**Kick-off: tracked vineyard sampling robot**

Our plant-physiology group needs a tracked robot with a six-axis arm. It will drive along vine rows and take leaf stalks for nutrient analysis, which two people now do by hand. We build five a year for our own experiments, so we must be able to open everything and write our own joint control.

**The sample.** The bare stalk without its leaf, up to 80 mm long. Each goes into its own 50 ml centrifuge tube (30 mm across, 115 mm long, cap 35 mm). At least 16 samples a run. A green stalk takes up to 40 N to cut.

**The row.** At most 850 mm wide, 1,400 mm long and 2,000 mm high with the arm parked. At most 450 kg, for our trailer. At that mass the mean ground pressure stays under 15 kPa. At least 0.7 m/s, and slopes of 15 degrees along the row.

**The arm.** Reach at least 1.1 m. It carries 10 kg at the flange, for other instruments. The tool face follows ISO 9409-1-50-4-M6. The foot must also fit our laboratory bench: four M8 on a 170 mm circle, with two 8 mm dowels.

**Duty.** Four hours on a charge from our 48 V chargers. Outdoors, 0 to 45 °C, IP54. An emergency stop must halt tracks and arm, and the arm must not fall when power fails.

**Changes.** Instruments change every season. Students must be able to move them without drilling or welding.

**Cost.** Aim for EUR 50,000 a robot in parts and shop time.

**The maker.** A small prototype shop for sheet metal and machining, with a foundry nearby. There is no budget for hard tooling, and its deburring tumbler takes nothing longer than 300 mm.

**Design reasoning**

**What the row and the vine ask**

At 450 kg the robot weighs 4,415 N. On 15 degrees, with rolling resistance at a tenth of the force on the ground, it needs 1,143 + 426 = 1,570 N of pull. The arm's hard case is 10 kg at 1.3 m: 128 N m at the shoulder from the payload alone. With the arm's own weight I estimate 260 N m there, 120 at the elbow and 25 at a wrist.

**Staying narrow and low**

1. *Track width.* Wheel centres are 900 apart. Two 130 mm tracks would press with 4,415 / (2 x 0.13 x 0.9) = 19 kPa, which is too much. Tracks 180 wide give 13.6 kPa, and the robot is 750 wide over them.

2. *Frame between the tracks.* The tracks leave 390 between them, and the frame is 370 wide. Its floor sits at 235, below the tracks' tops, so the 30 kg battery stands low. A 600 x 1,200 cabinet lying on the deck would cover all of its 370 x 610 and leave no place for the arm. It stands upright behind the frame instead, 300 deep, and the arm stands at the front.

3. *Slotted profile above, welded steel below.* A welded upper frame would need drilling for each new instrument. Sawn 40 mm aluminium profile takes sliding nuts anywhere. The undercarriage takes stones and track tension, so it is laser-cut plate and sawn tube in S235, welded in a jig.

**Driving and keeping the track on**

4. *Drives.* The pitch radius is 11 x 72 / 2π = 126 mm. The slope asks 785 N x 0.126 = 99 N m of each track, and each planetary wheel drive gives 140 rated and 350 peak. At 360 degrees a second that is 0.79 m/s.

5. *Sprung idler.* A rigid tensioner would put a trapped stone's whole force into track and bearings. A caged spring lets the idler back by 20 mm, starting at 3.9 kN and reaching its stop at 6.9 kN. In reverse the idler carries twice the track's pull: 2.2 kN at rated torque, which the spring holds, but 5.6 kN at peak, where it yields and the track goes slack. That stays open: the track drivers must limit reverse torque to less than 3.9 kN / 2 x 0.126 m = 246 N m. The fork has 1.5 mm a side to its guides, because both are unmachined, coated weldments.

**An arm that we can open**

6. *Build, not buy.* A complete arm of this class would take most of the EUR 50,000 and keep its joint control closed. I buy the difficult units (hollow strain wave reducers with crossed roller bearings, frameless motors, encoders) and make the housings, links, shafts and driver boards.

7. *One joint plan in three sizes.* Reducers are 100 to 1.

| Joint | Needed, 10 kg at full reach | Reducer, rated / peak |
|---|---|---|
| Base, shoulder | 260 N m at the shoulder | 137 / 330 |
| Elbow | 120 | 67 / 150 |
| Wrists | 25 | 24 / 54 |

As far as the joints go, the full payload at full reach is therefore for short spells. Larger reducers would widen every housing for a case that the leaf tool never sets. Base, shoulder and elbow share driver board, brake star, clutch discs and clutch nut, which saves money at five robots a year.

8. *Brake.* A sprung pin catches a toothed star on the motor shaft when power drops. A star fixed to the shaft would send the shock through the reducer. This one sits in a friction clutch set to 3.9, 1.8 or 0.6 N m, at least 1.5 times the 2.6, 1.2 and 0.25 that the load puts on the motor. At 3.3 and 1.6 N m, shoulder and elbow would have only 27 and 33% in hand, too little for friction that holds up an arm. The hardened pin holds 5 N m. If power fails in motion, a clutch set 6% high lets 413 N m through the shoulder's reducer and 191 through the elbow's, or 517 and 239 if a fifth is lost in the gear. That passes their peaks, so I buy reducers that bear at least 1.8 times the peak for a moment: 594 and 270 N m.

9. *Housings and links.* The housings join a barrel and a branch round a hollow. Sand casting in A356 makes that shape without hard tooling, and only fits, faces and holes are machined. The links are 6061 tubes with turned ends bonded in, since welding would soften the T6 temper. The upper tube, 110 x 3, sees at most the shoulder's 517 N m when power fails: 517 N m / 26,300 mm³ = 20 MPa.

**A stalk without its leaf**

10. *Two cuts.* A whole leaf won't go into the tube. The first cut drops the leaf. The second, 80 mm higher, frees the stalk, while a foam pad holds it against a flat jaw. The servo's 1.05 N m becomes at least 1.86 N m at the blade. That is 49 N in the middle of the edge and 34 N at the tip, before friction. Stalled, it has three times that. A second servo's finger lifts the leaf first.

11. *Carousel and funnel.* With a fixed tray the arm would have to hit each 26 mm mouth. A carousel brings 20 tubes in turn under one funnel, 75 mm wide inside. From the tube's floor to the spout is 129 mm, so an 80 mm stalk clears it before the disc turns. The disc and full tubes have about 0.03 kg m²; at 20 rad/s² that asks 0.6 N m of a 3 N m gear motor.

**Power and lines**

12. *Supply.* A 48 V, 60 Ah battery feeds drives and arm through a contactor. The stop button works a two-channel relay, which stops the drives and then drops the contactor, so all brakes close.

13. *Lines.* Power and data run from joint to joint through hollow shafts. The tool's and the camera's lines run outside the forearm in straps, so students can change tools without opening the arm. In return, the controller must limit joint travel while the leaf tool is on.

**How it is made**

- Undercarriage plates: laser-cut; hubs, rollers and axles turned from C45.
- Frame: profile sawn to length; plates laser-cut and drilled. The masts' open tops get 0.3 mm edge breaks. So do the plates that hands meet, such as floor, deck, shelf and gussets, and the side cover before it is bent, since laser cutting leaves them sharp. Pieces over 300 mm get their breaks by milling, as the tumbler can't take them. The outrigger caps need breaks too, which aren't in the model yet.
- Cabinet: 1.5 mm sheet, laser-cut, bent and welded. Three welded channels run from side wall to side wall behind the standoffs, so the thin back sheet doesn't carry the hanging box in bending.
- Lids, funnel and tool bodies: PA12, printed from powder.
- Blade and anvil: 420 stainless, hardened and ground flat, so that their edges meet.
- Bought: tracks, drives, reducers, motors, bearings, seals, battery, controllers, servos and connectors.

**Order of assembly and service**

1. Weld the undercarriage; fit rollers, sprung idlers, drives, sprockets, then tracks.
2. Slide the nuts into the profiles. Bolt floor, posts and masts together; clamp in the battery; add deck and outriggers, then the range sensor on its bracket.
3. Fit the shelf with its spindle, then the carousel disc.
4. Hang the cabinet, then fit its wired plate and door.
5. Build each joint on the bench, run in its clutch and set it with a torque gauge.
6. Join the arm seam by seam, threading the leads. Close the lids last.
7. Add the tool, clip its lines and test the stop with the tracks raised.

For service, the track tension bolt is reached through a window in the outer side plate, and each joint's board lies under its lid.

**Check against the brief**

- Width 750 over the tracks and about 790 from the radio's folded antenna to the range sensor's cable, height 1,810 to the antenna: met. Length 1,212 over the tracks, with the parked arm's lines about 20 further forward: met.
- Mass: 350 kg estimated; to be weighed.
- Ground pressure: met, 13.6 kPa at 450 kg.
- Speed 0.79 m/s: met. Slope: met on torque; grip to be tested.
- Samples: met, 20 tubes; 80 mm stalks clear the spout.
- Cutting 40 N: to be tested. Rated torque gives 49 N in the middle of the edge, but friction and the foam pad take part of that; at the tip it needs the servo's short-term reserve.
- Reach: met, 1,184 mm to the first wrist axis alone.
- 10 kg: missed. The joints bear it for short spells, but the force sensor behind the flange is rated for 100 N and 10 N m, and 98 N of payload with 2 N of flange use that up before the arm moves. It needs a sensor sized for the payload's weight, lever and motion, perhaps in a wider housing. Longer spells at full reach would also take larger reducers and motors: do you need them?
- Tool face: met, four M6 on 50 mm round a 31.5 mm recess. Bench pattern: met, four 9 mm holes for M8 on 170 mm, with a hole and a slot for the 8 mm dowels.
- Four hours: 2.88 kWh allows 720 W on average; to be tested. The charging inlet takes 48 V and 30 A: do your chargers suit a lithium iron phosphate battery?
- IP54 and 0 to 45 °C: seals and a filter fan are provided; to be tested.
- Stop: provided for tracks and arm; to be tested. When power fails, the clutches hold at least 1.5 times the load of 10 kg at full reach; to be tested too.
- Movable instruments: met, they bolt to the profiles. The canopy range sensor has a bracket on two slot nuts of the left rear outrigger; holes in the side cover would tie it to one place.
- Own joint control: provided for by our own driver boards, but the model has only bare boards with their encoder readers. Their circuit and firmware must be designed, then tested.
- Five a year without hard tooling: met.
- EUR 50,000: not costed; part prices and shop hours must be added up before release. The self-built arm, shared joint parts and stock profile serve it.

There is one more weak spot. The staggered lugs shake the robot at about 22 Hz at full speed, and I estimate the flat door's own frequency near 18 Hz. The two meet at 18 Hz x 36 mm = 0.65 m/s, a normal working speed. The door needs a stiffening channel that lifts it well above 22 Hz, which the first drives must then confirm.

The model that follows doesn't yet have the larger force sensor, the door's stiffening channel or the outrigger caps' edge breaks. These hold up its release, and the sensor must be in before anyone hangs 10 kg on the arm.

design.py (build123d, millimetres) builds the pieces and their assembly, and ends with product, the parts list, where each made piece names the folder of its shop programs. Its other words: bodies: what moves as one, the first standing still; joins: how the copies of a body hold; joints: a tree, each at 0 in the pose drawn; stops: copies that meet at the end of a range; loops: pins that close a linkage; couples: gears, screws, belts and cables; rolls: how it runs on the floor; springs: their two ends; cables: drawn only; order: each copy with the way it comes from, and how far; show: about six seconds of the product at work; along: threaded on before the wire is fixed; yearly: how many are made in a year; spec: the ratings, loads, sizes and flows of such a product; drives: what moves each axis; tools: tool points with their payload. Part 1 of 6:

FILE: design.py
"""Tracked vineyard sampling robot: undercarriage, profile frame, cabinet, tube carousel, six-axis arm and leaf tool."""

from collections import defaultdict
from dataclasses import dataclass, replace
from math import atan2, cos, degrees, hypot, pi, radians, sin, tan
from typing import NamedTuple

from build123d import *


# ---- Undercarriage; x runs across, the robot drives toward -y
TRACK_X = 285  # middle of each track
TRACK_W, TRACK_PITCH, TRACK_LINKS = 180, 72, 36  # rubber track 180 x 72 x 36
TRACK_R, CARCASS_R, WHEEL_R = 156, 138, 116  # over the lugs, under the lugs, running face
TEETH = 11
PITCH_R = TEETH * TRACK_PITCH / (2 * pi)
WHEEL_BASE = (TRACK_LINKS - TEETH) * TRACK_PITCH / 2
IDLER_Y = -20
SPROCKET_Y = IDLER_Y + WHEEL_BASE
WHEEL_T, TOOTH_R = 20, 133
HUB_D, HUB_FLANGE_D, HUB_FLANGE_T, HUB_PCD = 64, 116, 12, 92
ROLLER_YS, ROLLER_D, ROLLER_W = (140, 385, 630), 90, 100
ROLLER_Z = TRACK_R - WHEEL_R + ROLLER_D / 2
IDLER_W = 77
AXLE_D, AXLE_COLLAR_D, WHEEL_BEARING_D, WHEEL_BEARING_W = 20, 24, 42, 12  # bearing 6004
BEAM_GAP, BEAM_T, BEAM_LOW, BEAM_TOP = 104, 8, 55, 210  # between the side plates, their thickness and edges
BEAM_FRONT, BEAM_REAR = -75, 735
INNER_T = 12  # the inner side plate carries the drive overhung
ROOF_FRONT, ROOF_T, ROOF_RISE = 115, 4, 38
ROOF_SLOT_Y, ROOF_SLOT_L, ROOF_SLOT_W = 660, 110, 14
SKID_L, SKID_RAMP = 320, 50  # carries the track's upper run between its horns
WINDOW_Y, WINDOW_L, WINDOW_H = 540, 90, 44
YOKE_Y, YOKE_T, FORK_H, FORK_NOSE = 145, 20, 40, 20
GUIDE_FRONT, GUIDE_L, GUIDE_H, GUIDE_T = -50, 145, 12, 10  # the fork slides between these bars, greased
GUIDE_PLAY, FORK_PLAY = 1.5, 2  # a side, to the bars and to the side plates: room for two weldments and their coats
SPRING_D, SPRING_WIRE, SPRING_COILS, SPRING_SET, SPRING_FREE, RECOIL = 64, 12, 10, 195, 221, 20  # gives way at 3.9 kN, and meets its stop at 6.9
SEAT_FLANGE_T, SEAT_BOSS_L, SEAT_SOCKET, RECOIL_BOLT_L = 8, 36, 12, 70
BULKHEAD_Y, BULKHEAD_T, TENSION_BOLT_L = 450, 20, 100  # the idler goes 20 forward and 35 back
SEAL_W, SEAL_SLEEVE_D, SEAL_SLEEVE_L, AXLE_PLAY = 7, 25, 10.5, 0.4  # a shaft seal outside each wheel bearing
DRIVE_D, DRIVE_FLANGE_D, DRIVE_PCD, DRIVE_SHAFT_D = 128, 170, 150, 35
KEY_W, KEY_H, KEY_L, KEY_SUNK = 10, 8, 50, 5  # DIN 6885 A
CROSS_YS, CROSS_W, CROSS_H, CROSS_WALL = (260, 510), 80, 60, 4
CHASSIS_X, CHASSIS_W, CHASSIS_H, CHASSIS_WALL, CHASSIS_FRONT, CHASSIS_L = 130, 60, 30, 3, 80, 530  # in line with the posts
CHASSIS_BOLT_YS = (130, 385, 565)

# ---- Frame of 40 mm profiles with slot 8
CELL, SLOT_W, SLOT_LIP, SLOT_DEEP, CORE_D = 40, 8, 4.5, 12.2, 6.8
FRAME_W, FRAME_L = 370, 690
FLOOR_Z, FLOOR_T = 235, 12
DECK_Z, DECK_T = 725, 15
MAST_TOP = 1545
POST = 2 * CELL
POST_X = (FRAME_W - POST) / 2
RAIL_X = (FRAME_W - CELL) / 2
FOOT_Z = FLOOR_Z + FLOOR_T
UNDER_DECK = DECK_Z - DECK_T
LOW_RAIL_Z, TOP_RAIL_Z = 490, 1473
OUTRIGGER_L, OUTRIGGER_LOW = 165, 530
PLATE_T = 5
COVER_T, COVER_W, COVER_H, COVER_TOP, COVER_Y, COVER_CORNER_R = 2, 68, 85, 705, 45, 4
STRIP_T, STRIP_TOP, STRIP_H, STRIP_FRONT, STRIP_L, STRIP_SLANT = 5, 677, 55, 33, 620, 22
STRIP_SCREW_Y, STRIP_SCREW_Z = 66, 655
SENSOR_ARM_Z, SENSOR_ARM_L, STAY_X = 920, 185, 330
RANGER_X, RANGER_Y = 300, 560
BATTERY_W, BATTERY_L, BATTERY_H, BATTERY_Y = 200, 500, 220, 335
BATTERY_RIBS, BATTERY_RIB_PITCH = 4, 93
POLE_X, POLE_Y, POLE_H, FUSE_L, FUSE_H = 45, 215, 14, 58, 24
CLAMP_YS, CLAMP_X, CLAMP_T, CLAMP_ROD_L = (205, 455), 113, 12, 260
CLAMP_PAD_T, CLAMP_PAD_SET = 4, 3.4  # free and squeezed
BATTERY_STOP_W, BATTERY_STOP_EAR, BATTERY_STOP_X = 22, 25, 60
OUTRIGGER_SCREW_XS = (235, 315)
ARM_CABLE_D, TOOL_LINE_D, CAMERA_LINE_D, RANGER_CABLE_D = 12, 5, 4, 6
ARM_CABLE_X, UNDER_DECK_CLIP_Y, SIDE_RAIL_CLIP_YS = 80, 450, (480, 220)  # where the arm's cable and the tool line run forward inside the frame
ON_DECK_XS, ON_DECK_CLIP_Y = {TOOL_LINE_D: -85, CAMERA_LINE_D: -115}, 390  # where the tool's lines are gripped before their slack
CABLE_TIE_X = 285

# ---- Cabinet
CABINET_W, CABINET_D, CABINET_H, CABINET_Z = 600, 300, 1200, 495
SHEET_T, LIP_W = 1.5, 22
END_CORNER_R = 2 * SHEET_T  # of roof and floor, which follow the shell's bends
DOOR_SEAL_T, DOOR_SEAL_SET = 6, 4  # free, and with the door locked
SHELL_D = CABINET_D - SHEET_T - DOOR_SEAL_SET
DOOR_GAP, DOOR_RIM = 1.5, 16
STOP_Y, STOP_Z, STOP_STROKE = 125, 300, 3  # from the cabinet's front and bottom
VENT_Y, VENT_ZS, VENT_W, VENT_CUT = 165, (130, 1020), 150, 124
ISOLATOR_Y, ISOLATOR_Z = 50, 550
INLET_Y, INLET_Z = 150, 380  # charging inlet
RADIO_X, RADIO_Z = -245, 1122
ANTENNA_Y, LAMP_X, LAMP_YS, STALK_H, STALK_PIN_Z, STALK_SEAL_T = 80, 250, (55, 90), 100, 36, 1.5
GLAND_XS, GLAND_Y, TWIN_GLANDS, TWIN_OFFSET, ARM_OUTLET = range(-210, 211, 60), 110, (0, 6), 3, 2  # the floor's holes, and which take two cables or the arm's outlet
HANGER_ZS, HANGER_L, HANGER_STUD = (70, 525, 1005), 20, 16
RIB_W, RIB_H, RIB_T, RIB_GAP = 60, 20, 4, 0.5  # a channel behind each pair of hangers, from side wall to side wall
HANGER_Y = SHEET_T + RIB_T
PANEL_Y = HANGER_Y + HANGER_L
HINGE_ZS = LOCK_ZS = (180, 1020)  # where the seal bows the door least
LOCK_X, TONGUE_L, TONGUE_W, TONGUE_T, TONGUE_RAMP = 255, 35, 26, 4, 12
PANEL_W, PANEL_H, PANEL_T = 540, 1100, 5
UNITS = {  # length, width, height, place across and up the cabinet
    "Arm controller": (451, 168, 150, [(0, 650)]),
    "Computer": (220, 160, 70, [(0, 900)]),
    "Satellite receiver": (120, 80, 30, [(-90, 1085)]),
    "Tool and carousel controller": (120, 80, 35, [(90, 1085)]),
    "Converter 24 V": (160, 100, 38, [(-120, 440)]),
    "Converter 12 V": (160, 100, 38, [(110, 440)]),
    "Track driver": (150, 100, 45, [(-120, 290), (110, 290)]),
    "Drive fuse block": (80, 36, 40, [(-190, 140)]),
    "Contactor": (64, 60, 75, [(-65, 140)]),
    "Distribution block": (64, 50, 45, [(50, 140)]),
    "Safety relay": (45, 100, 110, [(160, 140)]),
}

# ---- Carousel
SHELF_Z, SHELF_FRONT, SHELF_L = 1325, 260, 270  # underside of the shelf, front edge, depth
SHELF_FAR_FRONT, SHELF_CORNER_X = 340, -105  # the far corner is cut back
GUSSET_H, GUSSET_TIP = 150, 50
CAROUSEL_Y, DISC_D, DISC_T, DISC_Z = 452, 300, 12, 1260
TUBES, TUBE_RING_R = 20, 128
TUBE_D, TUBE_NECK_D, TUBE_L, CAP_D, CAP_H, CAP_SUNK = 29, 31, 115, 35, 16, 4  # 50 ml conical centrifuge tube
SPINDLE_D, SPINDLE_BEARING_D, SPINDLE_BEARING_W = 15, 32, 9  # bearing 6002
SPINDLE_HOUSING_H, MOUNT_H, MOUNT_PCD, DISC_PCD = 40, 32, 58, 44
HOME_R = 70
CLIP_ZS, MAST_CLIP_D = (800, 1050, 1300), 10  # of the cables on the far mast
FUNNEL_H, FUNNEL_D = 110, 80

# ---- Arm
ARM_Y = 105
SHOULDER_H, UPPER_ARM, FOREARM = 180.7, 612.7, 571.55
ELBOW_OFFSET, WRIST_1_OFFSET, WRIST_2_OFFSET, FLANGE_OFFSET = 137, 174.15, 119.85, 116.55
SHOULDER_ANGLE, ELBOW_ANGLE, WRIST_1_ANGLE, WRIST_2_ANGLE = -10, 155, 36, -6  # as parked
JOINT_LIMIT, GEAR_RATIO = 360, 100
ARM_FOOT_D, ARM_FOOT_PCD, ARM_FOOT_T, ARM_INLET_Z = 190, 170, 12, 40
UPPER_TUBE_D, FORE_TUBE_D, ARM_TUBE_WALL = 110, 86, 3
UPPER_ROOT_L, FORE_ROOT_L, TUBE_END_L = 24, 38, 14
TUBE_SPIGOT, TUBE_BOND, TUBE_PIN_D, UPPER_PIN_ANGLE, FORE_PIN_ANGLE = 30, 0.3, 4, 180, 90  # the ends are bonded in, and each is clocked by a pin
BEND_R = 59
LID_SLANT, LID_RISE, LID_ROUND, LID_WALL, GASKET_T, GASKET_SET = 18, 10, 12, 2.2, 3, 2
CROWN_H, CROWN_SLOPE = 2, 3
NECK, BLEND, CAST_R, GROOVE, RIM_T, SEAM_GAP = 3, 8, 2, 2, 8, 1
FIT, SEAM_FIT, BOND = 0.04, 0.1, 0.05  # on the diameter
RING_STRETCH = 2.3  # of the rubber rings over the seams, on the diameter
STRAP_PLACES, STRAP_W, STRAP_T, STRAP_EYE_R = (122, 445), 16, 4, 50.5
STRAP_EYES = {CAMERA_LINE_D: 145, TOOL_LINE_D: 40}
POST_ANGLE, BRAKE_ANGLE, CAN_ANGLE, LEAD_ANGLE = 60, 120, 75, 270  # round the end plate
END_PLATE_T, MOTOR_BEARING_W, BOARD_POST, BOARD_T, RING_T, READER_T, STAR_T, STUB_L = 5, 7, 15, 1.6, 4, 2.5, 2, 12
CLUTCH_Z, CLUTCH_DISC_T, WAVES, WAVE_SET, WAVE_FREE = 0.5, 1, 4, 1.5, 2.2  # slip clutch of the brake star; its spring as set and free
CLUTCH_NUT_T, CLUTCH_PITCH, CLUTCH_TAKE_UP, SPANNER_PIN_D = 2.4, 0.5, 0.8, 2  # the nut that sets it, and how much further down that can go
MOTOR_RING_T = 3
STAR_Z = CLUTCH_Z + CLUTCH_DISC_T  # these three from the end plate
CLUTCH_NUT_Z = STAR_Z + STAR_T + CLUTCH_DISC_T + WAVE_SET
MOTOR_RING_Z = BOARD_POST - READER_T - 0.5 - MOTOR_RING_T
TUBE_BEARING_W, LID_WASHER_T = 4, 1
TUBE_LEAD, TUBE_BUSH_L, TUBE_BUSH_WALL, TUBE_BUSH_HEAD = 1.2, 6, 0.6, 1.5  # lead-in of the cable tube, and the bush in each of its mouths
SEAM_CORD, SEAM_CORD_SET, SEAM_CORD_ROOM, SEAM_LEAD, SEAM_LEAD_ANGLE = 1.5, 1.15, 2, 0.8, 30  # O-ring on each seam's spigot, and its lead-in in the rim
FLANGE_D, FLANGE_PCD, FLANGE_RECESS = 63, 50, 31.5  # ISO 9409-1-50-4-M6
SENSOR_WEB, SENSOR_WEB_T, SENSOR_T, SENSOR_D, FLANGE_T, SOCKET_Z = 24, 4, 16, 81, 10, 17
FLANGE_CORD, FLANGE_CORD_SET, FLANGE_CORD_ROOM = 2, 1.6, 2.7  # O-ring between sensor housing and flange


@dataclass(frozen=True)
class Rear:
    """What sits behind the motor, under the lid"""
    name: str
    bearing: int
    bearing_d: float
    bearing_od: float
    shaft_bore: float
    star_r: float
    ring_d: float
    tube_d: float
    tube_bore: float  # passes the power lead's plug
    tube_stock: float
    tube_bearing: str
    tube_bearing_od: float
    disc_d: float
    post_r: float
    board_d: float
    plug_r: float
    plug: tuple  # pitch, length and height of the lying power socket
    phase_pitch: float
    wire_d: float
    wire_hole: float

    seat_d = property(lambda rear: rear.bearing_d - 2)  # of the clutch, and its nut's thread
    ring_seat_d = property(lambda rear: rear.seat_d - 1)  # of the motor's encoder ring


@dataclass(frozen=True)
class Gear:
    """Hollow strain wave reducer with its crossed roller bearing"""
    size: int
    rated: int
    peak: int
    flange_d: float
    flange_t: float
    pcd: float
    m: int
    body_d: float
    front: float
    depth: float
    face_d: float
    face_pcd: float
    face_m: int
    stub_d: float
    bore: float
    grams: tuple


@dataclass(frozen=True)
class Motor:
    """Frameless brushless motor"""
    d: float
    stack: float
    winding: float
    gap_d: float
    bore: float
    rim: float
    slots: int
    torque: float
    grams: tuple


@dataclass(frozen=True)
class Size:
    """One size of joint. Its axis is z, the output looks down, and the branch to the other link lies along x."""
    name: str
    d: float
    wall: float
    out: float  # from the branch's axis to the turning seam
    branch: float  # from the joint's axis to the branch's seam
    band: float
    seam_m: int
    seam_n: int
    seat_t: float
    web: float
    can_d: float
    can_l: float
    plate_d: float
    lid_post: float
    speed: int
    wave: tuple  # the clutch's spring: bore, outside, thickness, newtons as set
    gear: Gear
    motor: Motor
    rear: Rear

    r = property(lambda j: j.d / 2)
    spigot_r = property(lambda j: j.r - RIM_T)
    seat_z = property(lambda j: j.gear.front - j.out)
    can_z = property(lambda j: j.seat_z + j.gear.depth)
    stack_z = property(lambda j: j.can_z + 3 + j.motor.winding)
    plate_z = property(lambda j: j.can_z + j.can_l + END_PLATE_T)
    board_z = property(lambda j: j.plate_z + BOARD_POST)
    ring_z = property(lambda j: j.board_z + BOARD_T + READER_T + 0.5)
    boss_z = property(lambda j: j.board_z + BOARD_T + j.lid_post)
    top = property(lambda j: j.r + LID_RISE)


BIG_REAR = Rear("Large", bearing=6806, bearing_d=30, bearing_od=42, shaft_bore=22, star_r=28, ring_d=41, tube_d=20, tube_bore=18, tube_stock=21, tube_bearing="6704", tube_bearing_od=27,
                disc_d=42, post_r=45, board_d=99, plug_r=31, plug=(7.2, 19.5, 8.4), phase_pitch=10, wire_d=3, wire_hole=2.15)
SMALL_REAR = Rear("Wrist", bearing=6804, bearing_d=20, bearing_od=32, shaft_bore=14, star_r=19, ring_d=28, tube_d=12.7, tube_bore=11.5, tube_stock=13, tube_bearing="R1212", tube_bearing_od=19.05,
                  disc_d=27, post_r=34, board_d=77, plug_r=22.5, plug=(5, 16, 5.2), phase_pitch=8, wire_d=2.3, wire_hole=1.6)
LARGE = Size("Large", d=151, wall=5, out=76, branch=100, band=12, seam_m=4, seam_n=10, seat_t=14, web=6, can_d=112, can_l=35, plate_d=114, lid_post=35, speed=120, wave=(29, 41, 0.74, 770),
             gear=Gear(32, 137, 330, flange_d=141, flange_t=11, pcd=128, m=5, body_d=113, front=25, depth=32.5, face_d=97, face_pcd=72, face_m=5, stub_d=45, bore=36, grams=(3060, 900, 400)),
             motor=Motor(100, stack=15, winding=6, gap_d=75, bore=62, rim=2.5, slots=24, torque=2.4, grams=(509, 177)), rear=BIG_REAR)
MEDIUM = Size("Elbow", d=116, wall=4.5, out=62, branch=71, band=12, seam_m=4, seam_n=10, seat_t=12, web=6, can_d=84, can_l=35, plate_d=100, lid_post=10, speed=180, wave=(29, 41, 0.57, 355),
              gear=Gear(25, 67, 150, flange_d=106, flange_t=9, pcd=97, m=4, body_d=86, front=21, depth=27.5, face_d=76, face_pcd=57, face_m=4, stub_d=35, bore=29, grams=(1428, 420, 200)),
              motor=Motor(70, stack=18, winding=5, gap_d=51, bore=40, rim=2, slots=18, torque=1.25, grams=(273, 112)), rear=BIG_REAR)
SMALL = Size("Wrist", d=91, wall=4, out=56, branch=WRIST_2_OFFSET - 56, band=10, seam_m=3, seam_n=8, seat_t=10, web=5, can_d=61, can_l=30, plate_d=77, lid_post=10, speed=180, wave=(19, 27, 0.35, 190),
             gear=Gear(17, 24, 54, flange_d=80, flange_t=7, pcd=72, m=3, body_d=62, front=20, depth=20, face_d=54, face_pcd=40, face_m=3, stub_d=21, bore=14, grams=(600, 200, 100)),
             motor=Motor(50, stack=14, winding=4, gap_d=35, bore=26, rim=1.6, slots=18, torque=0.42, grams=(114, 49)), rear=SMALL_REAR)
SHOULDER_OFFSET = LARGE.branch + LARGE.out
LONG_NECKED = replace(SMALL, branch=WRIST_1_OFFSET - (SHOULDER_OFFSET - ELBOW_OFFSET) - SMALL.out)
ARM_FOOT_H = SHOULDER_H - LARGE.out
BEND_IN, BEND_OUT = ELBOW_OFFSET - MEDIUM.out, MEDIUM.branch
UPPER_TUBE_L = UPPER_ARM - LARGE.branch - MEDIUM.branch - UPPER_ROOT_L - TUBE_END_L
FORE_TUBE_L = FOREARM - BEND_OUT - SMALL.branch - FORE_ROOT_L - TUBE_END_L
FLANGE_FACE = FLANGE_OFFSET - SMALL.out

# ---- Leaf tool; x runs forward from the flange, z is up. A first cut takes the leaf off its stalk; a second, 80 higher, frees the bare stalk, which is the sample, and keeps hold of it
ADAPTER_D, ADAPTER_T, EAR_Y, EAR_T = 72, 10, 29, 16
TOOL_FRONT, TOOL_W, TOOL_LOW, TOOL_TOP = 100, 40, -24, 14
NOSE_L, NOSE_W, NOSE_H, NOSE_SCREW_Y, NOSE_LOW = 36, 36, 24, 13, -22
NOSE_SEAT, NOSE_PLAY = 4, 0.2  # the ledge and the cheeks that locate it on the body
TIP_X, JAW_T, ANVIL_T, BLADE_T = 170, 6, 2, 2.5
PIVOT_X, PIVOT_D, PIVOT_WASHER_T, PIVOT_SPRING_SET = 115, 6, 1, 0.5
PIVOT_L, PIVOT_THREAD_L, PIVOT_TAKE_UP, PIVOT_LOCK_L = 20, 9.5, 1.5, 6  # the shoulder runs in a reamed hole and never seats; a set screw from below locks it
BLADE_L, EDGE_L, BLADE_OPEN = TIP_X - PIVOT_X, TIP_X - TOOL_FRONT - NOSE_L, 24
BEVEL, ANVIL_BEVEL = 30, 60
CRANK_X, CRANK_R, CRANK_PIN_D, CRANK_OPEN, CRANK_SHUT = 79, 13, 4, -50, 12  # the servo's crank works in a slot in the blade's tail
CRANK_PIN_L, HORN_GAP = 5, 1.2  # the tail floats between the horn and the pin's head
PAD_SET, PAD_W, PAD_T, PAD_L = 2, 8, 6, 28  # behind the blade's edge
JAW_Z = NOSE_LOW + NOSE_H
ANVIL_Z = JAW_Z + JAW_T
BLADE_Z = ANVIL_Z + ANVIL_T
PIVOT_Z = BLADE_Z + BLADE_T + PIVOT_WASHER_T + PIVOT_SPRING_SET - PIVOT_L
HOOD_REAR, HOOD_FRONT, HOOD_TOP = 16, 87, 58
CAMERA_W, CAMERA_L, CAMERA_Z = 22, 26, 31
POCKET_REAR, POCKET_FRONT, POCKET_W, POCKET_TOP = 13, 38.5, 24, 1  # in the body, for the servos' regulator and plugs
REGULATOR_L, REGULATOR_T, REGULATOR_H = 24, 10, 22
SERVO_INLET_X, SERVO_INLET_Z, INLET_WALL, INLET_NUT_FLATS, INLET_NUT_T = 32, -11.5, 3, 10, 2.5
CAMERA_SOCKET_X, CLIP_FROM_PLUG = 68, 38  # each line is gripped just behind its plug
BRACKET_T, BRACKET_W, BRACKET_FRONT = 5, 44, 127
FINGER_X, FINGER_Z, FINGER_T, FINGER_SERVO_Y = 90, -52, 6, 12


class Servo(NamedTuple):
    """Hobby servo with its horn; its ears seat on z = 0"""
    length: float
    width: float
    down: float
    up: float
    axis: float  # from the nearer end of the case
    holes: float  # between the ears' holes
    horn_z: float  # the horn's outer face
    horn_d: float
    rows: tuple  # of the ears' holes, across
    screw: tuple


CUTTER_SERVO = Servo(40.5, 20, 17, 9, 10, 49.5, 15, 2 * CRANK_R + 7, (-5, 5), (2.9, 9.5))
FINGER_SERVO = Servo(22.8, 12.2, 15.9, 6.8, 6.1, 27.8, 13.5, 26, (0,), (2.2, 6.5))
CUTTER_TORQUE = 1.05
CUTTER_SERVO_Z = BLADE_Z - HORN_GAP - CUTTER_SERVO.horn_z

# ---- Standard sizes
PITCH = {2: 0.4, 3: 0.5, 4: 0.7, 5: 0.8, 6: 1, 8: 1.25, 10: 1.5, 12: 1.75, 16: 2}
CLEAR = {2: 2.4, 3: 3.4, 4: 4.5, 5: 5.5, 6: 6.6, 8: 9, 10: 11, 12: 13.5, 16: 17.5}
CAP_HEAD = {2: 3.8, 3: 5.5, 4: 7, 5: 8.5, 6: 10, 8: 13}
SOCKET = {2: 1.5, 3: 2.5, 4: 3, 5: 4, 6: 5, 8: 6}
FLATS = {8: 13, 10: 16, 12: 18, 16: 24}
SUNK_HEAD = 2.24  # ISO 10642, times the thread
EDGE_BREAK = 0.3  # at 45 degrees, on the cut edges of plates, covers and masts that a hand meets
X, Y, Z = Vector(1, 0, 0), Vector(0, 1, 0), Vector(0, 0, 1)
UP, DOWN, LOW = (Align.CENTER, Align.CENTER, Align.MIN), (Align.CENTER, Align.CENTER, Align.MAX), (Align.MIN,) * 3
SIDES = (1, -1)


class Holes(NamedTuple):
    """A pattern of holes. Each place lies in the mouth, with z pointing out of the piece."""
    places: list
    d: float
    depth: float
    kind: str = "plain"  # plain, tapped or reamed: through; blind: tapped; seat: blind and reamed
    sink: float = 0
    pitch: float = 0


def frame(origin, z=Z, x=None):
    return Plane(origin=origin, x_dir=x, z_dir=z).location


def polar(r, angle):
    return r * cos(radians(angle)), r * sin(radians(angle))


def circle_of(n, pcd, z, start=0, way=Z):
    return [frame((*polar(pcd / 2, start + 360 * k / n), z), way) for k in range(n)]


def on_face(points, z, way=Z):
    return [frame((*p, z), way) for p in points]


def round_seam(j, r):
    """Radial places in the middle of a seam's band."""
    angles = [(k + 0.5) * 360 / j.seam_n for k in range(j.seam_n)]
    return [frame((*polar(r, a), -j.band / 2), (*polar(1, a), 0), Z) for a in angles]


def outline(points, plane=Plane.XY):
    """A closed sketch. A third number on a point is a chamfer there, or a radius if it is negative."""
    corners, rounds = [], []
    for before, p, after in zip(points[-1:] + points[:-1], points, points[1:] + points[:1]):
        here = Vector(*p[:2])
        if len(p) == 3 and p[2] > 0:
            corners += [here + (Vector(*q[:2]) - here).normalized() * p[2] for q in (before, after)]
        else:
            corners.append(here)
            rounds += [(here, -p[2])] if len(p) == 3 and p[2] else []
    if sum(a.cross(b).Z for a, b in zip(corners, corners[1:] + corners[:1])) < 0:
        corners.reverse()
    with BuildSketch(plane) as sketch:
        Polygon(*corners, align=None)
        for here, radius in rounds:
            fillet(sketch.vertices().sort_by_distance(here)[0], radius)
    return sketch.sketch


def section(*points):
    """Half a turned piece, as radius and height."""
    return outline(list(points), Plane.XZ)


def folded(points, t, plane=Plane.XY):
    """Sheet of thickness t, bent with an inner radius of t. The points follow its outside, anticlockwise."""
    corners = [Vector(*p) for p in points]
    normals = [Z.cross(b - a).normalized() for a, b in zip(corners, corners[1:])]
    inner = [p + (a + b) * (t / (1 + a.dot(b))) for p, a, b in zip(corners, normals[:1] + normals, normals + normals[-1:])]
    run = lambda line, radius: [(p.X, p.Y, -radius) if 0 < k < len(line) - 1 else (p.X, p.Y) for k, p in enumerate(line)]
    return outline(run(corners, 2 * t) + run(inner, t)[::-1], plane)


def drill(*patterns):
    for holes in patterns:
        with Locations(*holes.places):
            Cylinder(holes.d / 2, holes.depth, align=DOWN, mode=Mode.SUBTRACT)
            if holes.kind == "blind":
                pitch = holes.pitch or PITCH[holes.d]
                Cylinder((holes.d - pitch) / 2, holes.depth + 2 * pitch, align=DOWN, mode=Mode.SUBTRACT)
            if holes.sink:
                Cone(holes.d / 2, holes.sink / 2, (holes.sink - holes.d) / 2, align=DOWN, mode=Mode.SUBTRACT)


def break_edges(piece):
    """Round both faces of a flat piece, before it is drilled."""
    levels = piece.edges().group_by(Axis.Z)
    chamfer([*levels[0], *levels[-1]], EDGE_BREAK)


def block(x0, x1, y0, y1, z0, z1, mode=Mode.ADD):
    with Locations((x0, y0, z0)):
        Box(x1 - x0, y1 - y0, z1 - z0, align=LOW, mode=mode)


def hexagon(flats, z0, z1, mode=Mode.ADD):
    extrude(outline([polar(flats / 2 / cos(pi / 6), 60 * k) for k in range(6)], Plane.XY.offset(z0)), z1 - z0, mode=mode)


# ================================================================ Standard parts

def cap_screw(d, length):
    with BuildPart() as screw:
        revolve(section((0, -length), (d / 2, -length, 0.1 * d), (d / 2, 0), (CAP_HEAD[d] / 2, 0), (CAP_HEAD[d] / 2, d, 0.1 * d), (0, d)), Axis.Z)
        hexagon(SOCKET[d], 0.45 * d, d, Mode.SUBTRACT)
    return screw.part


def button_screw(d, length):
    head, high = (1.9 if d < 6 else 1.75) * d / 2, 0.55 * d
    with BuildPart() as screw:
        revolve(section((0, -length), (d / 2, -length, 0.1 * d), (d / 2, 0), (head, 0), (head, 0.15 * high), (0.8 * head, 0.65 * high), (0.42 * head, high), (0, high)), Axis.Z)
        hexagon(0.6 * d, 0.3 * high, high, Mode.SUBTRACT)
    return screw.part


def countersunk_screw(d, length):
    head = SUNK_HEAD * d / 2
    with BuildPart() as screw:
        revolve(section((0, -length), (d / 2, -length, 0.1 * d), (d / 2, d / 2 - head), (head, 0), (0, 0)), Axis.Z)
        hexagon(0.62 * d, -0.44 * d, 0, Mode.SUBTRACT)
    return screw.part


def hexagon_bolt(d, length):
    with BuildPart() as bolt:
        revolve(section((0, -length), (d / 2, -length, 0.6), (d / 2, 0), (0, 0)), Axis.Z)
        hexagon(FLATS[d], 0, 0.63 * d)
    return bolt.part


def set_screw(d, length):
    with BuildPart() as screw:
        revolve(section((0, -length), (d / 2, -length, 0.12 * d), (d / 2, 0), (0, 0)), Axis.Z)
        hexagon(d / 2, -d / 2, 0, Mode.SUBTRACT)
    return screw.part


def tapping_screw(d, length):
    with BuildPart() as screw:
        revolve(section((0, -length), (0.1 * d, -length), (d / 2, 0.8 * d - length), (d / 2, 0), (0.95 * d, 0), (0.95 * d, 0.83 * d, 0.33 * d), (0, 0.83 * d)), Axis.Z)
    return screw.part


def threaded_rod(d, length):
    with BuildPart() as rod:
        revolve(section((0, -length), (d / 2, -length, 0.6), (d / 2, 0), (0, 0)), Axis.Z)
    return rod.part


def dowel(d, length):
    with BuildPart() as pin:
        revolve(section((0, 0), (d / 2, 0, 0.1 * d), (d / 2, length, 0.1 * d), (0, length)), Axis.Z)
    return pin.part


def nut(d, flats, high):
    with BuildPart() as piece:
        hexagon(flats, 0, high)
        Hole(d / 2)
    return piece.part


def nylon_insert_nut(d, flats, high, overall):
    with BuildPart() as piece:
        hexagon(flats, 0, high)
        revolve(section((0, high), (0.47 * flats, high), (0.4 * flats, overall), (0, overall)), Axis.Z)
        Hole(d / 2)
    return piece.part


def sleeve(bore, outside, high, z=0):
    with BuildPart() as ring:
        revolve(section((bore / 2, z), (outside / 2, z), (outside / 2, z + high), (bore / 2, z + high)), Axis.Z)
    return ring.part


def inner_ring(bore, outside, width):
    return sleeve(bore, bore + 0.32 * (outside - bore), width)


def outer_ring(bore, outside, width):
    return sleeve(bore + 0.32 * (outside - bore) + 0.2, outside, width)


def standoff(d, flats, length, stud):
    with BuildPart() as post:
        hexagon(flats, 0, length)
        Cylinder(d / 2, stud, align=DOWN)
        drill(Holes([Pos(0, 0, length)], d, min(length - 3, 2.5 * d)))
    return post.part


def slot_nut(d):
    half = [(4.35, -6.4), (6.75, -4), (6.75, 0), (3.9, 0), (3.9, 1.2)]
    with BuildPart() as piece:
        extrude(outline(half + [(-y, z) for y, z in half[::-1]], Plane.YZ), 11, both=True)
        Hole(d / 2)
    return piece.part


def o_ring(bore, cord):
    with BuildPart() as ring:
        Torus((bore + cord) / 2, cord / 2)
    return ring.part


def shoulder_screw(m, shoulder_d, shoulder_l, thread_l, head_d, head_h):
    """The shoulder seats on z = 0."""
    with BuildPart() as screw:
        revolve(section((0, -thread_l), (m / 2, -thread_l, 0.1 * m), (m / 2, 0), (shoulder_d / 2, 0), (shoulder_d / 2, shoulder_l), (head_d / 2, shoulder_l), (head_d / 2, shoulder_l + head_h, 0.3), (0, shoulder_l + head_h)), Axis.Z)
        hexagon(shoulder_d / 2, shoulder_l + 0.3 * head_h, shoulder_l + head_h, Mode.SUBTRACT)
    return screw.part


def make_clinch_nut():
    with BuildPart() as piece:
        revolve(section((2, -0.9), (2.7, -0.9), (2.7, 0), (3.95, 0), (3.95, 2), (2, 2)), Axis.Z)
    return piece.part


GLAND_BORE, GLAND_H = 13, 27


def make_cable_gland():
    """M20 x 1.5."""
    with BuildPart() as gland:
        revolve(section((0, -8), (10, -8), (10, 8), (11.5, 8), (11.5, GLAND_H, -4.5), (0, GLAND_H)), Axis.Z)
        hexagon(24, 0, 5)
        hexagon(24, 9, 19)
        Hole(GLAND_BORE / 2)
    return gland.part


def make_twin_gland_insert():
    """Slit to each hole: it goes round its two cables after their plugs have passed the gland."""
    with BuildPart() as insert:
        with BuildSketch(Plane.XY.offset(GLAND_H)):
            Circle(GLAND_BORE / 2 + 0.6)  # free; the gland squeezes it to its bore
            with Locations(*[(s * TWIN_OFFSET, 0) for s in SIDES]):
                Circle(2.5, mode=Mode.SUBTRACT)
            with Locations(*[(s * GLAND_BORE / 2, 0) for s in SIDES]):
                Rectangle(4, 0.3, mode=Mode.SUBTRACT)
        extrude(amount=-12)
    return insert.part


CLIP_BAND, CLIP_W = 1.2, 10
CLIP_LEGS = 2 * CLIP_BAND


def clip_r(d):
    return d / 2 + CLIP_BAND


def clip_screw(d):
    """Where its screw's head or washer bears."""
    return Pos(d / 2 + 8, 0, CLIP_LEGS)


def clip_holes(clips):
    """Under the screws of clips, each given by its size and place."""
    return [place * clip_screw(d) * Pos(0, 0, -CLIP_LEGS) for d, place in clips]


def cable_clip(d):
    """P-clip on z = 0; the cable runs along y."""
    with BuildPart() as clip:
        with BuildSketch(Plane.XZ):
            Rectangle(clip_screw(d).position.X + CLIP_W / 2, CLIP_LEGS, align=(Align.MIN, Align.MIN))
            with Locations((0, clip_r(d))):
                Circle(clip_r(d))
                Circle(d / 2, mode=Mode.SUBTRACT)
        extrude(amount=CLIP_W / 2, both=True)
        drill(Holes([clip_screw(d)], 4.4, CLIP_LEGS))
    return clip.part


SOCKET_TAIL, SOCKET_COLLAR, SOCKET_NOSE, PLUG_GAP, PLUG_RISE, PLUG_ARM = 8, 3, 9, 0.5, 17, 27  # M8 circular connector, IEC 61076-2-104
HYBRID_COLLAR, HYBRID_NOSE, HYBRID_GRIP, HYBRID_END = 5, 24, 12, 85  # M23 circular connector


def make_m8_socket():
    """Its collar seats on z = 0."""
    with BuildPart() as socket:
        revolve(section((0, -SOCKET_TAIL), (4, -SOCKET_TAIL), (4, 0), (5.5, 0), (5.5, SOCKET_COLLAR), (4, SOCKET_COLLAR), (4, SOCKET_NOSE), (2.8, SOCKET_NOSE), (2.8, 4), (0, 4)), Axis.Z)
    return socket.part


def m8_cap(top):
    with BuildPart() as cap:
        revolve(section((4, SOCKET_COLLAR + PLUG_GAP), (5, SOCKET_COLLAR + PLUG_GAP), (5, top, 1), (0, top), (0, SOCKET_NOSE), (4, SOCKET_NOSE)), Axis.Z)
    return cap.part


def make_m8_plug():
    """Angled and moulded on, in its socket's frame; the cable leaves along x."""
    with BuildPart() as plug:
        add(m8_cap(PLUG_RISE + 5.5))
        revolve(outline([(0, 0), (0, 4.3), (PLUG_ARM - 10, 4.3), (PLUG_ARM, 3.2), (PLUG_ARM, 0)], Plane.XY.offset(PLUG_RISE)), Axis((0, 0, PLUG_RISE), X))
    return plug.part


def make_m23_socket():
    """Screwed in by M20 x 1.5; its collar seats on z = 0."""
    with BuildPart() as socket:
        revolve(section((0, -SOCKET_TAIL), (10, -SOCKET_TAIL, 0.8), (10, HYBRID_COLLAR), (11.5, HYBRID_COLLAR), (11.5, HYBRID_NOSE), (9.5, HYBRID_NOSE), (9.5, HYBRID_COLLAR + 3), (0, HYBRID_COLLAR + 3)), Axis.Z)
        hexagon(25, 0, HYBRID_COLLAR)
    return socket.part


def make_m23_plug():
    """In its socket's frame."""
    mouth = HYBRID_NOSE - HYBRID_GRIP
    with BuildPart() as plug:
        revolve(section((11.5, mouth), (14, mouth, 0.8), (14, mouth + 22, 0.8), (12.5, mouth + 22), (12.5, HYBRID_END - 16), (10.5, HYBRID_END - 16), (10.5, HYBRID_END, 2), (0, HYBRID_END), (0, HYBRID_NOSE), (11.5, HYBRID_NOSE)), Axis.Z)
        hexagon(24, HYBRID_END - 14, HYBRID_END - 4)
    return plug.part


# ================================================================ Arm: housings and links

def branch_port(j):
    """A seam's frame: the rim lies below z = 0, the piece that enters it above."""
    return frame((j.branch, 0, 0), X, Z)


def lid_plane(j):
    return Plane(origin=(0, 0, j.r + 1 - j.r * tan(radians(LID_SLANT))), x_dir=(cos(radians(LID_SLANT)), 0, sin(radians(LID_SLANT))), z_dir=(-sin(radians(LID_SLANT)), 0, cos(radians(LID_SLANT))))


def rim_holes(j, port=Location()):
    return Holes([port * p for p in round_seam(j, j.r - GROOVE + 0.2)], CLEAR[j.seam_m], RIM_T - GROOVE + 1, sink=SUNK_HEAD * j.seam_m + 0.8)


def rim_mouth(j, z=0):
    """The lead-in of a rim's bore, from the bore up to the face: it squeezes the O-ring into its groove."""
    return (j.spigot_r, z - SEAM_LEAD), (j.spigot_r + SEAM_LEAD * tan(radians(SEAM_LEAD_ANGLE)), z)


def seam_groove(j):
    """Of the O-ring on a spigot, between the shoulder and the screws: its diameter, its two flanks, and the spigot's diameter."""
    return 2 * (j.spigot_r - SEAM_CORD_SET), -SEAM_LEAD - SEAM_CORD_ROOM, -SEAM_LEAD, 2 * j.spigot_r - SEAM_FIT


def seam_spigot(j):
    """From its free end up to its shoulder."""
    root, low, high, d = seam_groove(j)
    return (d / 2, -j.band, 0.6), (d / 2, low), (root / 2, low), (root / 2, high), (d / 2, high), (d / 2, 0)


def machine_rim(j, port):
    """The groove of the rubber ring, the bore for the spigot, and the seam's screw holes."""
    revolve(port * section((j.r - GROOVE, 1), (j.r + 12, 1), (j.r + 12, -j.band), (j.r - GROOVE, -j.band)), Axis(port), mode=Mode.SUBTRACT)
    revolve(port * section((0, 0), (0, -j.band - 1), (j.spigot_r, -j.band - 1), *rim_mouth(j)), Axis(port), mode=Mode.SUBTRACT)
    drill(rim_holes(j, port))


def housing_skin(j, past=30):
    """Barrel and branch, blended, and running past their end faces."""
    with BuildPart() as skin:
        with Locations((0, 0, -j.r - past - 15)):
            Cylinder(j.r, 2 * (j.r + past + 15), align=UP, rotation=(0, 0, 180))
        revolve(outline([(0, 0), (0, j.r - NECK), (j.r + BLEND + 4, j.r - NECK / 3), (j.branch + past + 15, j.r - NECK / 3), (j.branch + past + 15, 0)], Plane.XZ), Axis.X)
        fillet([edge for edge in skin.edges() if edge.geom_type == GeomType.BSPLINE], BLEND)
    return skin.part


def housing_room(j, stock=0, past=1):
    """The hollow of the casting; with stock, its sand core."""
    mouth, seat, inside, ring_top = j.r - 4 - stock, j.gear.body_d / 2 - stock, j.r - j.wall, j.seat_z + j.seat_t
    cavity, rim = j.r - NECK - 4.5, j.branch - j.band - 1
    with BuildPart() as room:
        with BuildSketch(Plane.YZ):
            Circle(cavity if rim > j.r else j.spigot_r - 2)
            with Locations((0, ring_top + 2)):
                Rectangle(j.d, j.d, align=(Align.CENTER, Align.MAX), mode=Mode.SUBTRACT)
        extrude(amount=j.r + CAST_R + 1)
        neck = [(j.r, cavity, -CAST_R), (rim, cavity), (rim, j.spigot_r - 2)] if rim > j.r else [(j.r, j.spigot_r - 2, -CAST_R)]
        revolve(outline([(j.r, 0), *neck, (j.branch + past, j.spigot_r - 2), (j.branch + past, 0)], Plane.XZ), Axis.X)
        revolve(section((0, -j.out - past), (mouth, -j.out - past), (mouth, j.seat_z - stock, -stock), (seat, j.seat_z - stock), (seat, ring_top), (inside, ring_top, -1.5), (inside, j.r + past), (0, j.r + past)), Axis.Z)
    return room.part


def housing_holes(j):
    return Holes(circle_of(12, j.gear.pcd, j.seat_z, 15, -Z), j.gear.m, j.seat_t + 0.5, "tapped")


def housing(j):
    with BuildPart() as casting:
        add(housing_skin(j))
        split(bisect_by=Plane.XY.offset(SEAM_GAP - j.out), keep=Keep.TOP)
        split(bisect_by=Plane.YZ.offset(j.branch), keep=Keep.BOTTOM)
        split(bisect_by=lid_plane(j), keep=Keep.BOTTOM)
        add(housing_room(j, past=3), mode=Mode.SUBTRACT)
        drill(Holes([frame((0, 0, SEAM_GAP - j.out), -Z)], j.d - 6, 4), housing_holes(j))  # seat of the lip seal
        machine_rim(j, branch_port(j))
    return casting.part


def make_large_housing():
    return housing(LARGE)


def make_elbow_housing():
    return housing(MEDIUM)


def make_wrist_housing():
    return housing(SMALL)


def make_middle_wrist_housing():
    return housing(LONG_NECKED)


BEND_PORTS = frame((BEND_IN, 0, 0), X, Z), frame((0, 0, -BEND_OUT), -Z, X)


def bend_body(r, end_r, past=0):
    """A quarter turn of radius r, with straight ends of radius end_r."""
    with BuildPart() as body:
        with BuildSketch(Plane.YZ.offset(BEND_R)):
            Circle(r)
        revolve(axis=Axis((BEND_R, 0, -BEND_R), -Y), revolution_arc=90)
        for way, end in ((X, BEND_IN), (-Z, BEND_OUT)):
            with Locations(frame(way * BEND_R, way)):
                Cylinder(end_r, end - BEND_R + past, align=UP)
        if end_r < r:
            fillet([edge for edge in body.edges().filter_by(GeomType.CIRCLE) if abs(edge.radius - r) < 0.01], CAST_R)
    return body.part


def make_elbow_bend():
    with BuildPart() as casting:
        add(bend_body(MEDIUM.r - NECK / 3, MEDIUM.r - NECK / 3))
        add(bend_body(MEDIUM.r - NECK / 3 - MEDIUM.wall, MEDIUM.spigot_r), mode=Mode.SUBTRACT)
        for port in BEND_PORTS:
            revolve(port * section((MEDIUM.r - GROOVE, 1), (MEDIUM.r, 1), (MEDIUM.r, -MEDIUM.band), (MEDIUM.r - GROOVE, -MEDIUM.band)), Axis(port), mode=Mode.SUBTRACT)
            revolve(port * section((0, 0), (0, -SEAM_LEAD), *rim_mouth(MEDIUM)), Axis(port), mode=Mode.SUBTRACT)
            drill(rim_holes(MEDIUM, port))
    return casting.part


ARM_FOOT_BOLTS = Holes(circle_of(4, ARM_FOOT_PCD, ARM_FOOT_T, 45), CLEAR[8], ARM_FOOT_T)
ARM_FOOT_POCKET_D, ARM_FOOT_FLARE = 18, 40
ARM_FOOT_DOWEL = Holes(circle_of(1, ARM_FOOT_PCD, 0, 180, -Z), 8.05, 9, "seat")
ARM_FOOT_SLOT_W, ARM_FOOT_SLOT_L = 8.08, 11  # for the second dowel
ARM_FOOT_PORT = Pos(0, 0, ARM_FOOT_H)
ARM_INLET = Holes([frame((0, 80, ARM_INLET_Z), Y)], 20, 16, "tapped", pitch=1.5)  # at the rear; the plugs on the inlet's leads pass this hole
ARM_INLET_SEAT_D = 30


def arm_foot_section():
    j, h = LARGE, ARM_FOOT_H
    return section((j.spigot_r, 0, 0.5), (ARM_FOOT_D / 2, 0, 1), (ARM_FOOT_D / 2, ARM_FOOT_T + 4), (j.r, h - 24), (j.r, h - j.band), (j.r - GROOVE, h - j.band), (j.r - GROOVE, h), *rim_mouth(j, h)[::-1])


def make_arm_foot():
    notch = outline([(0, 0, -ARM_FOOT_POCKET_D / 2), *[polar(2 * ARM_FOOT_POCKET_D, s * ARM_FOOT_FLARE) for s in SIDES]])
    with BuildPart() as foot:
        revolve(arm_foot_section(), Axis.Z)
        with BuildSketch(Plane.XY.offset(ARM_FOOT_T)):
            with PolarLocations(ARM_FOOT_PCD / 2 - ARM_FOOT_POCKET_D / 2 / sin(radians(ARM_FOOT_FLARE)), 4, 45):
                add(notch)
        extrude(amount=ARM_FOOT_H, mode=Mode.SUBTRACT)
        with Locations(*ARM_INLET.places):
            Cylinder(ARM_INLET_SEAT_D / 2, 20, align=UP, mode=Mode.SUBTRACT)
        with BuildSketch():
            with Locations((ARM_FOOT_PCD / 2, 0)):
                SlotOverall(ARM_FOOT_SLOT_L, ARM_FOOT_SLOT_W)
        extrude(amount=ARM_FOOT_DOWEL.depth, mode=Mode.SUBTRACT)
        drill(ARM_FOOT_BOLTS, ARM_FOOT_DOWEL, ARM_INLET, rim_holes(LARGE, ARM_FOOT_PORT))
    return foot.part


def tube_pin(tube_d, z, angle):
    """On the tube's skin."""
    return frame((*polar(tube_d / 2, angle), z), (*polar(1, angle), 0), Z)


def tube_end_holes(j, tube_d, length, angle):
    pin = tube_pin(tube_d - 2 * ARM_TUBE_WALL - TUBE_BOND, length + TUBE_SPIGOT / 2, angle)
    return [Holes(round_seam(j, j.spigot_r), j.seam_m, RIM_T + 1, "tapped"), Holes([pin], TUBE_PIN_D, 4, "reamed")]


def tube_end(j, tube_d, length, angle):
    bore, plug = j.spigot_r - RIM_T, (tube_d - TUBE_BOND) / 2 - ARM_TUBE_WALL
    collar = length / 4
    with BuildPart() as end:
        revolve(section((bore, -j.band), *seam_spigot(j), (j.r, 0, 0.4), (j.r, collar), (tube_d / 2, length - 2), (tube_d / 2, length), (plug, length), (plug, length + TUBE_SPIGOT, 0.6),
                        (plug - 3, length + TUBE_SPIGOT), (plug - 3, length), (bore, 2)), Axis.Z)
        drill(*tube_end_holes(j, tube_d, length, angle))
    return end.part


TUBE_ENDS = {"Upper arm root": (LARGE, UPPER_TUBE_D, UPPER_ROOT_L, UPPER_PIN_ANGLE), "Upper arm head": (MEDIUM, UPPER_TUBE_D, TUBE_END_L, UPPER_PIN_ANGLE),
             "Forearm root": (MEDIUM, FORE_TUBE_D, FORE_ROOT_L, FORE_PIN_ANGLE), "Forearm head": (SMALL, FORE_TUBE_D, TUBE_END_L, FORE_PIN_ANGLE)}

TUBE_PINS = {name: Holes([tube_pin(d, z, angle) for z in (TUBE_SPIGOT / 2, length - TUBE_SPIGOT / 2)], TUBE_PIN_D + 0.1, ARM_TUBE_WALL + 0.5, "reamed")
             for name, d, length, angle in (("Upper arm", UPPER_TUBE_D, UPPER_TUBE_L, UPPER_PIN_ANGLE), ("Forearm", FORE_TUBE_D, FORE_TUBE_L, FORE_PIN_ANGLE))}


def make_upper_arm_root():
    return tube_end(*TUBE_ENDS["Upper arm root"])


def make_upper_arm_head():
    return tube_end(*TUBE_ENDS["Upper arm head"])


def make_forearm_root():
    return tube_end(*TUBE_ENDS["Forearm root"])


def make_forearm_head():
    return tube_end(*TUBE_ENDS["Forearm head"])


def link_tube(d, length, pins):
    with BuildPart() as tube:
        add(sleeve(d - 2 * ARM_TUBE_WALL, d, length))
        drill(pins)
    return tube.part


def make_upper_arm_tube():
    return link_tube(UPPER_TUBE_D, UPPER_TUBE_L, TUBE_PINS["Upper arm"])


def make_forearm_tube():
    return link_tube(FORE_TUBE_D, FORE_TUBE_L, TUBE_PINS["Forearm"])


def seam_ring(j):
    """With its free bore: it is stretched into its groove."""
    return sleeve(j.d - 2 * GROOVE - RING_STRETCH, j.d + 0.4, j.band, -j.band)


def seam_o_ring(j):
    """Stretched on to its groove, and drawn with its free cord into the groove's floor and the rim's bore."""
    return o_ring(2 * j.spigot_r - SEAM_CORD_SET - SEAM_CORD, SEAM_CORD)


def make_cable_strap():
    """Each line is pressed in from the side, through a slit, and its eye grips it."""
    r = FORE_TUBE_D / 2
    with BuildPart() as strap:
        with BuildSketch():
            Circle(r + STRAP_T)
            for d, angle in STRAP_EYES.items():
                with Locations(Rot(0, 0, angle) * Pos(STRAP_EYE_R, 0)):
                    Circle(7)
                    Circle(d / 2 - 0.1, mode=Mode.SUBTRACT)
                    Rectangle(8, 1, align=(Align.MIN, Align.CENTER), mode=Mode.SUBTRACT)
            with Locations(Rot(0, 0, -35) * Pos(r + 11, 0)):
                RectangleRounded(26, 22, 4)  # buckle
            Circle(r, mode=Mode.SUBTRACT)
        extrude(amount=STRAP_W / 2, both=True)
    return strap.part


def lid_screws(j):
    return circle_of(3, 2 * j.rear.post_r, j.boss_z + 3, POST_ANGLE)


def lid_skirt(j):
    return j.r - j.wall - 0.6


def lid(j):
    r, crown, skirt, seat = j.r + 0.3, j.r - LID_ROUND, lid_skirt(j), lid_plane(j).offset(GASKET_SET)
    with BuildPart() as cover:
        revolve(section((0, 0), (r, 0), (r, j.top - 0.8, -LID_ROUND), (crown, j.top - 0.8), (crown - CROWN_SLOPE, j.top - 0.8 + CROWN_H), (0, j.top - 0.8 + CROWN_H)), Axis.Z)
        revolve(section((0, 0), (r - LID_WALL - 1, 0), (r - LID_WALL - 1, j.top - 0.8 - LID_WALL, LID_WALL - LID_ROUND), (0, j.top - 0.8 - LID_WALL)), Axis.Z, mode=Mode.SUBTRACT)
        split(bisect_by=seat, keep=Keep.TOP)
        for outside, low in ((r - LID_WALL - 0.6, 0), (skirt, -GASKET_SET - 3)):  # the gasket's seat, and the skirt that centres the lid in its housing
            with BuildPart():
                revolve(section((skirt - 1.6, 0), (outside, 0), (outside, j.top), (skirt - 1.6, j.top)), Axis.Z)
                split(bisect_by=seat.offset(low), keep=Keep.TOP)
                split(bisect_by=seat.offset(1.6), keep=Keep.BOTTOM)
        with Locations(*circle_of(3, 2 * j.rear.post_r, j.boss_z, POST_ANGLE)):
            Cylinder(4.8, j.top - j.boss_z - 2.6, align=UP)
        with Locations(*lid_screws(j)):
            Cylinder(3.3, 20, align=UP, mode=Mode.SUBTRACT)
        drill(Holes(lid_screws(j), CLEAR[3], 4))
    return cover.part


def lid_gasket(j):
    """It lies close round the lid's skirt, which keeps it on the housing's face."""
    stretch, bore = 1 / cos(radians(LID_SLANT)), lid_skirt(j) + 0.2
    with BuildPart() as gasket:
        with BuildSketch():
            Ellipse((j.r - 0.3) * stretch, j.r - 0.3)
            Ellipse(bore * stretch, bore, mode=Mode.SUBTRACT)
        extrude(amount=GASKET_T)
    return gasket.part


# ================================================================ Arm: inside each joint

def can_screws(j, z):
    return circle_of(4, (j.can_d + j.motor.d) / 2, z, CAN_ANGLE)


def reducer_screws(j):
    return circle_of(12, j.gear.pcd, j.seat_z - j.gear.flange_t, 15, -Z)


def reducer_rear_holes(j):
    return Holes(can_screws(j, j.can_z), 3, 7)


def reducer_face_holes(j):
    return Holes(circle_of(12, j.gear.face_pcd, -j.out, 0, -Z), j.gear.face_m, 2.5 * j.gear.face_m)


def reducer_housing(j):
    g, front = j.gear, 6 - j.out
    body, pilot = (g.body_d - FIT) / 2, j.motor.d / 2 - j.motor.rim - FIT / 2
    with BuildPart() as case:
        revolve(section((g.face_d / 2 + 0.3, front), (body, front, 0.5), (body, j.seat_z - g.flange_t), (g.flange_d / 2, j.seat_z - g.flange_t, 0.5), (g.flange_d / 2, j.seat_z, 1.5), (body, j.seat_z), (body, j.can_z, 0.5),
                        (pilot, j.can_z), (pilot, j.can_z + 2, 0.4), (g.stub_d / 2 + 4.3, j.can_z + 2), (g.stub_d / 2 + 4.3, j.seat_z), (g.face_d / 2 + 0.3, j.seat_z)), Axis.Z)
        drill(Holes(reducer_screws(j), g.m + 0.5, g.flange_t), reducer_rear_holes(j))
    return case.part


def reducer_output(j):
    g = j.gear
    with BuildPart() as output:
        revolve(section((g.bore / 2, -j.out), (g.face_d / 2, -j.out, 0.6), (g.face_d / 2, j.seat_z - 0.3), (g.bore / 2, j.seat_z - 0.3)), Axis.Z)
        drill(reducer_face_holes(j))
    return output.part


def reducer_input(j):
    g, shoulder = j.gear, j.can_z + 2.5
    with BuildPart() as shaft:
        revolve(section((g.bore / 2, j.seat_z), (g.stub_d / 2 + 4, j.seat_z), (g.stub_d / 2 + 4, shoulder), (g.stub_d / 2, shoulder), (g.stub_d / 2, shoulder + STUB_L, 0.5), (g.bore / 2, shoulder + STUB_L)), Axis.Z)
    return shaft.part


def stator(j):
    m, z = j.motor, j.stack_z
    inner, outer = m.gap_d / 2 + 1.3, m.d / 2 - m.rim - 0.6
    with BuildPart() as piece:
        revolve(section((m.gap_d / 2, z), (inner, z), (inner, z - m.winding, 1), (outer, z - m.winding, 1), (outer, z), (m.d / 2, z), (m.d / 2, z + m.stack), (outer, z + m.stack),
                        (outer, z + m.stack + m.winding, 1), (inner, z + m.stack + m.winding, 1), (inner, z + m.stack), (m.gap_d / 2, z + m.stack)), Axis.Z)
        with Locations((0, 0, z - m.winding), (0, 0, z + m.stack + m.winding)):
            with PolarLocations((inner + outer) / 2, m.slots):
                Box(outer - inner + 1, 0.8, 1.5 * m.winding, mode=Mode.SUBTRACT)  # between the coils
    return piece.part


def rotor(j):
    return sleeve(j.motor.bore, j.motor.gap_d - 1.2, j.motor.stack + 4, j.stack_z - 2)


def output_flange_holes(j):
    return [Holes(circle_of(12, j.gear.face_pcd, -j.web, 0, -Z), CLEAR[j.gear.face_m], j.web + 0.5), Holes(round_seam(j, j.spigot_r), j.seam_m, 2.35 * j.seam_m, "blind")]


def output_flange(j):
    """In the frame of the seam that it enters."""
    recess, tube = j.spigot_r - 3.3 * j.seam_m, (j.rear.tube_d + BOND) / 2
    face = (j.gear.face_d + FIT) / 2
    with BuildPart() as flange:
        revolve(section((tube, -j.web, 0.4), (recess, -j.web), (recess, -j.band), *seam_spigot(j), (j.r - 6, 0), (j.r - 6, 5, 0.5), (face, 5, 0.4), (face, 0), (tube, 0)), Axis.Z)
        drill(*output_flange_holes(j))
    return flange.part


def lip_seal(j):
    """At its free sizes: the rim is squeezed in the housing, and the lip presses on the output flange."""
    with BuildPart() as seal:
        revolve(section((j.r - 4.4, 0.5), (j.r - 2.8, 0.5), (j.r - 2.8, 4), (j.r - 4.4, 4), (j.r - 6.25, 2.6), (j.r - 6.25, 1.9)), Axis.Z)
    return seal.part


def cable_tube_length(j):
    return j.ring_z + RING_T + TUBE_LEAD + j.out + j.web


def cable_tube_ends(rear):
    """How far the lead-in falls, and how far the other edges are broken."""
    wall = (rear.tube_d - rear.tube_bore) / 2
    return wall / 2, wall / 4


def cable_tube(j):
    bore, skin, length, (fall, edge) = j.rear.tube_bore / 2, j.rear.tube_d / 2, cable_tube_length(j), cable_tube_ends(j.rear)
    with BuildPart() as tube:  # ground all along: it runs in a bearing inside the rotor shaft, which centres the output's encoder ring
        revolve(section((bore, 0, edge), (skin, 0, edge), (skin, length - TUBE_LEAD), (skin - fall, length), (bore, length, edge)), Axis.Z)
    return tube.part


def tube_bush(rear):
    """The leads turn over its rounded mouth. It is slit, and goes round them after their plugs have passed the tube."""
    seat, bore, head = rear.tube_bore / 2 + 0.1, rear.tube_bore / 2 - TUBE_BUSH_WALL, rear.tube_d / 2 + 0.5
    with BuildPart() as bush:
        revolve(section((bore, -TUBE_BUSH_L), (seat, -TUBE_BUSH_L, 0.3), (seat, 0), (head, 0), (head, TUBE_BUSH_HEAD, -0.4), (bore, TUBE_BUSH_HEAD, -1.2)), Axis.Z)
        block(0, head, -0.3, 0.3, -TUBE_BUSH_L, TUBE_BUSH_HEAD, Mode.SUBTRACT)
    return bush.part


def motor_can_holes(j):
    return Holes(can_screws(j, j.can_l), CLEAR[3], j.can_l)


def motor_can(j):
    pilot, bore, shoulder = j.motor.d / 2 - j.motor.rim, (j.motor.d + BOND) / 2, j.stack_z - j.can_z
    with BuildPart() as can:
        revolve(section((pilot, 0, 0.4), (j.can_d / 2, 0), (j.can_d / 2, j.can_l), (bore, j.can_l, 0.3), (bore, shoulder), (pilot, shoulder)), Axis.Z)
        drill(motor_can_holes(j))
    return can.part


def clutch_flat(rear):
    """From the axis to the flat that drives the clutch's discs."""
    return rear.seat_d / 2 - (1.2 if rear is BIG_REAR else 0.8)


def rotor_shaft_end(j):
    return j.plate_z + MOTOR_RING_Z + MOTOR_RING_T


def tube_bearing_z(j):
    return j.can_z + 2.5 + STUB_L + 1


def clutch_thread(j):
    """Its diameter, where it begins and ends on the rotor shaft, and its pitch."""
    return j.rear.seat_d, j.plate_z + MOTOR_RING_Z, j.plate_z + CLUTCH_NUT_Z - CLUTCH_TAKE_UP, CLUTCH_PITCH


def rotor_shaft(j):
    m, rear, front = j.motor, j.rear, j.can_z + 2.5
    stub, seat, journal, end = (j.gear.stub_d + BOND) / 2, (m.bore - BOND) / 2, rear.bearing_d / 2, rotor_shaft_end(j)
    clutch, shoulder, ring, step = rear.seat_d / 2, j.plate_z + CLUTCH_Z, rear.ring_seat_d / 2, j.plate_z + MOTOR_RING_Z
    nest, mouth, floor = rear.tube_bearing_od / 2 - 0.005, tube_bearing_z(j), tube_bearing_z(j) + TUBE_BEARING_W
    with BuildPart() as shaft:
        revolve(section((stub, front, 0.4), (seat + 2, front), (seat + 2, j.stack_z - 2), (seat, j.stack_z - 2), (seat, j.stack_z + m.stack + 2, 0.5), (journal + 1.3, j.stack_z + m.stack + 2),
                        (journal + 1.3, j.plate_z - MOTOR_BEARING_W), (journal + 0.005, j.plate_z - MOTOR_BEARING_W), (journal + 0.005, shoulder, 0.3), (clutch, shoulder),
                        (clutch, step), (ring, step), (ring, end, 0.3), (rear.shaft_bore / 2, end),
                        (rear.shaft_bore / 2, floor + 0.6), (nest - 1, floor + 0.6), (nest - 1, floor), (nest, floor), (nest, mouth, 0.3), (stub, mouth)), Axis.Z)
        block(clutch_flat(rear), journal, -journal, journal, shoulder, end, Mode.SUBTRACT)
    return shaft.part


def solenoid_place(rear):
    return Rot(0, 0, BRAKE_ANGLE) * Pos(rear.star_r + 10.5, 0, 0)
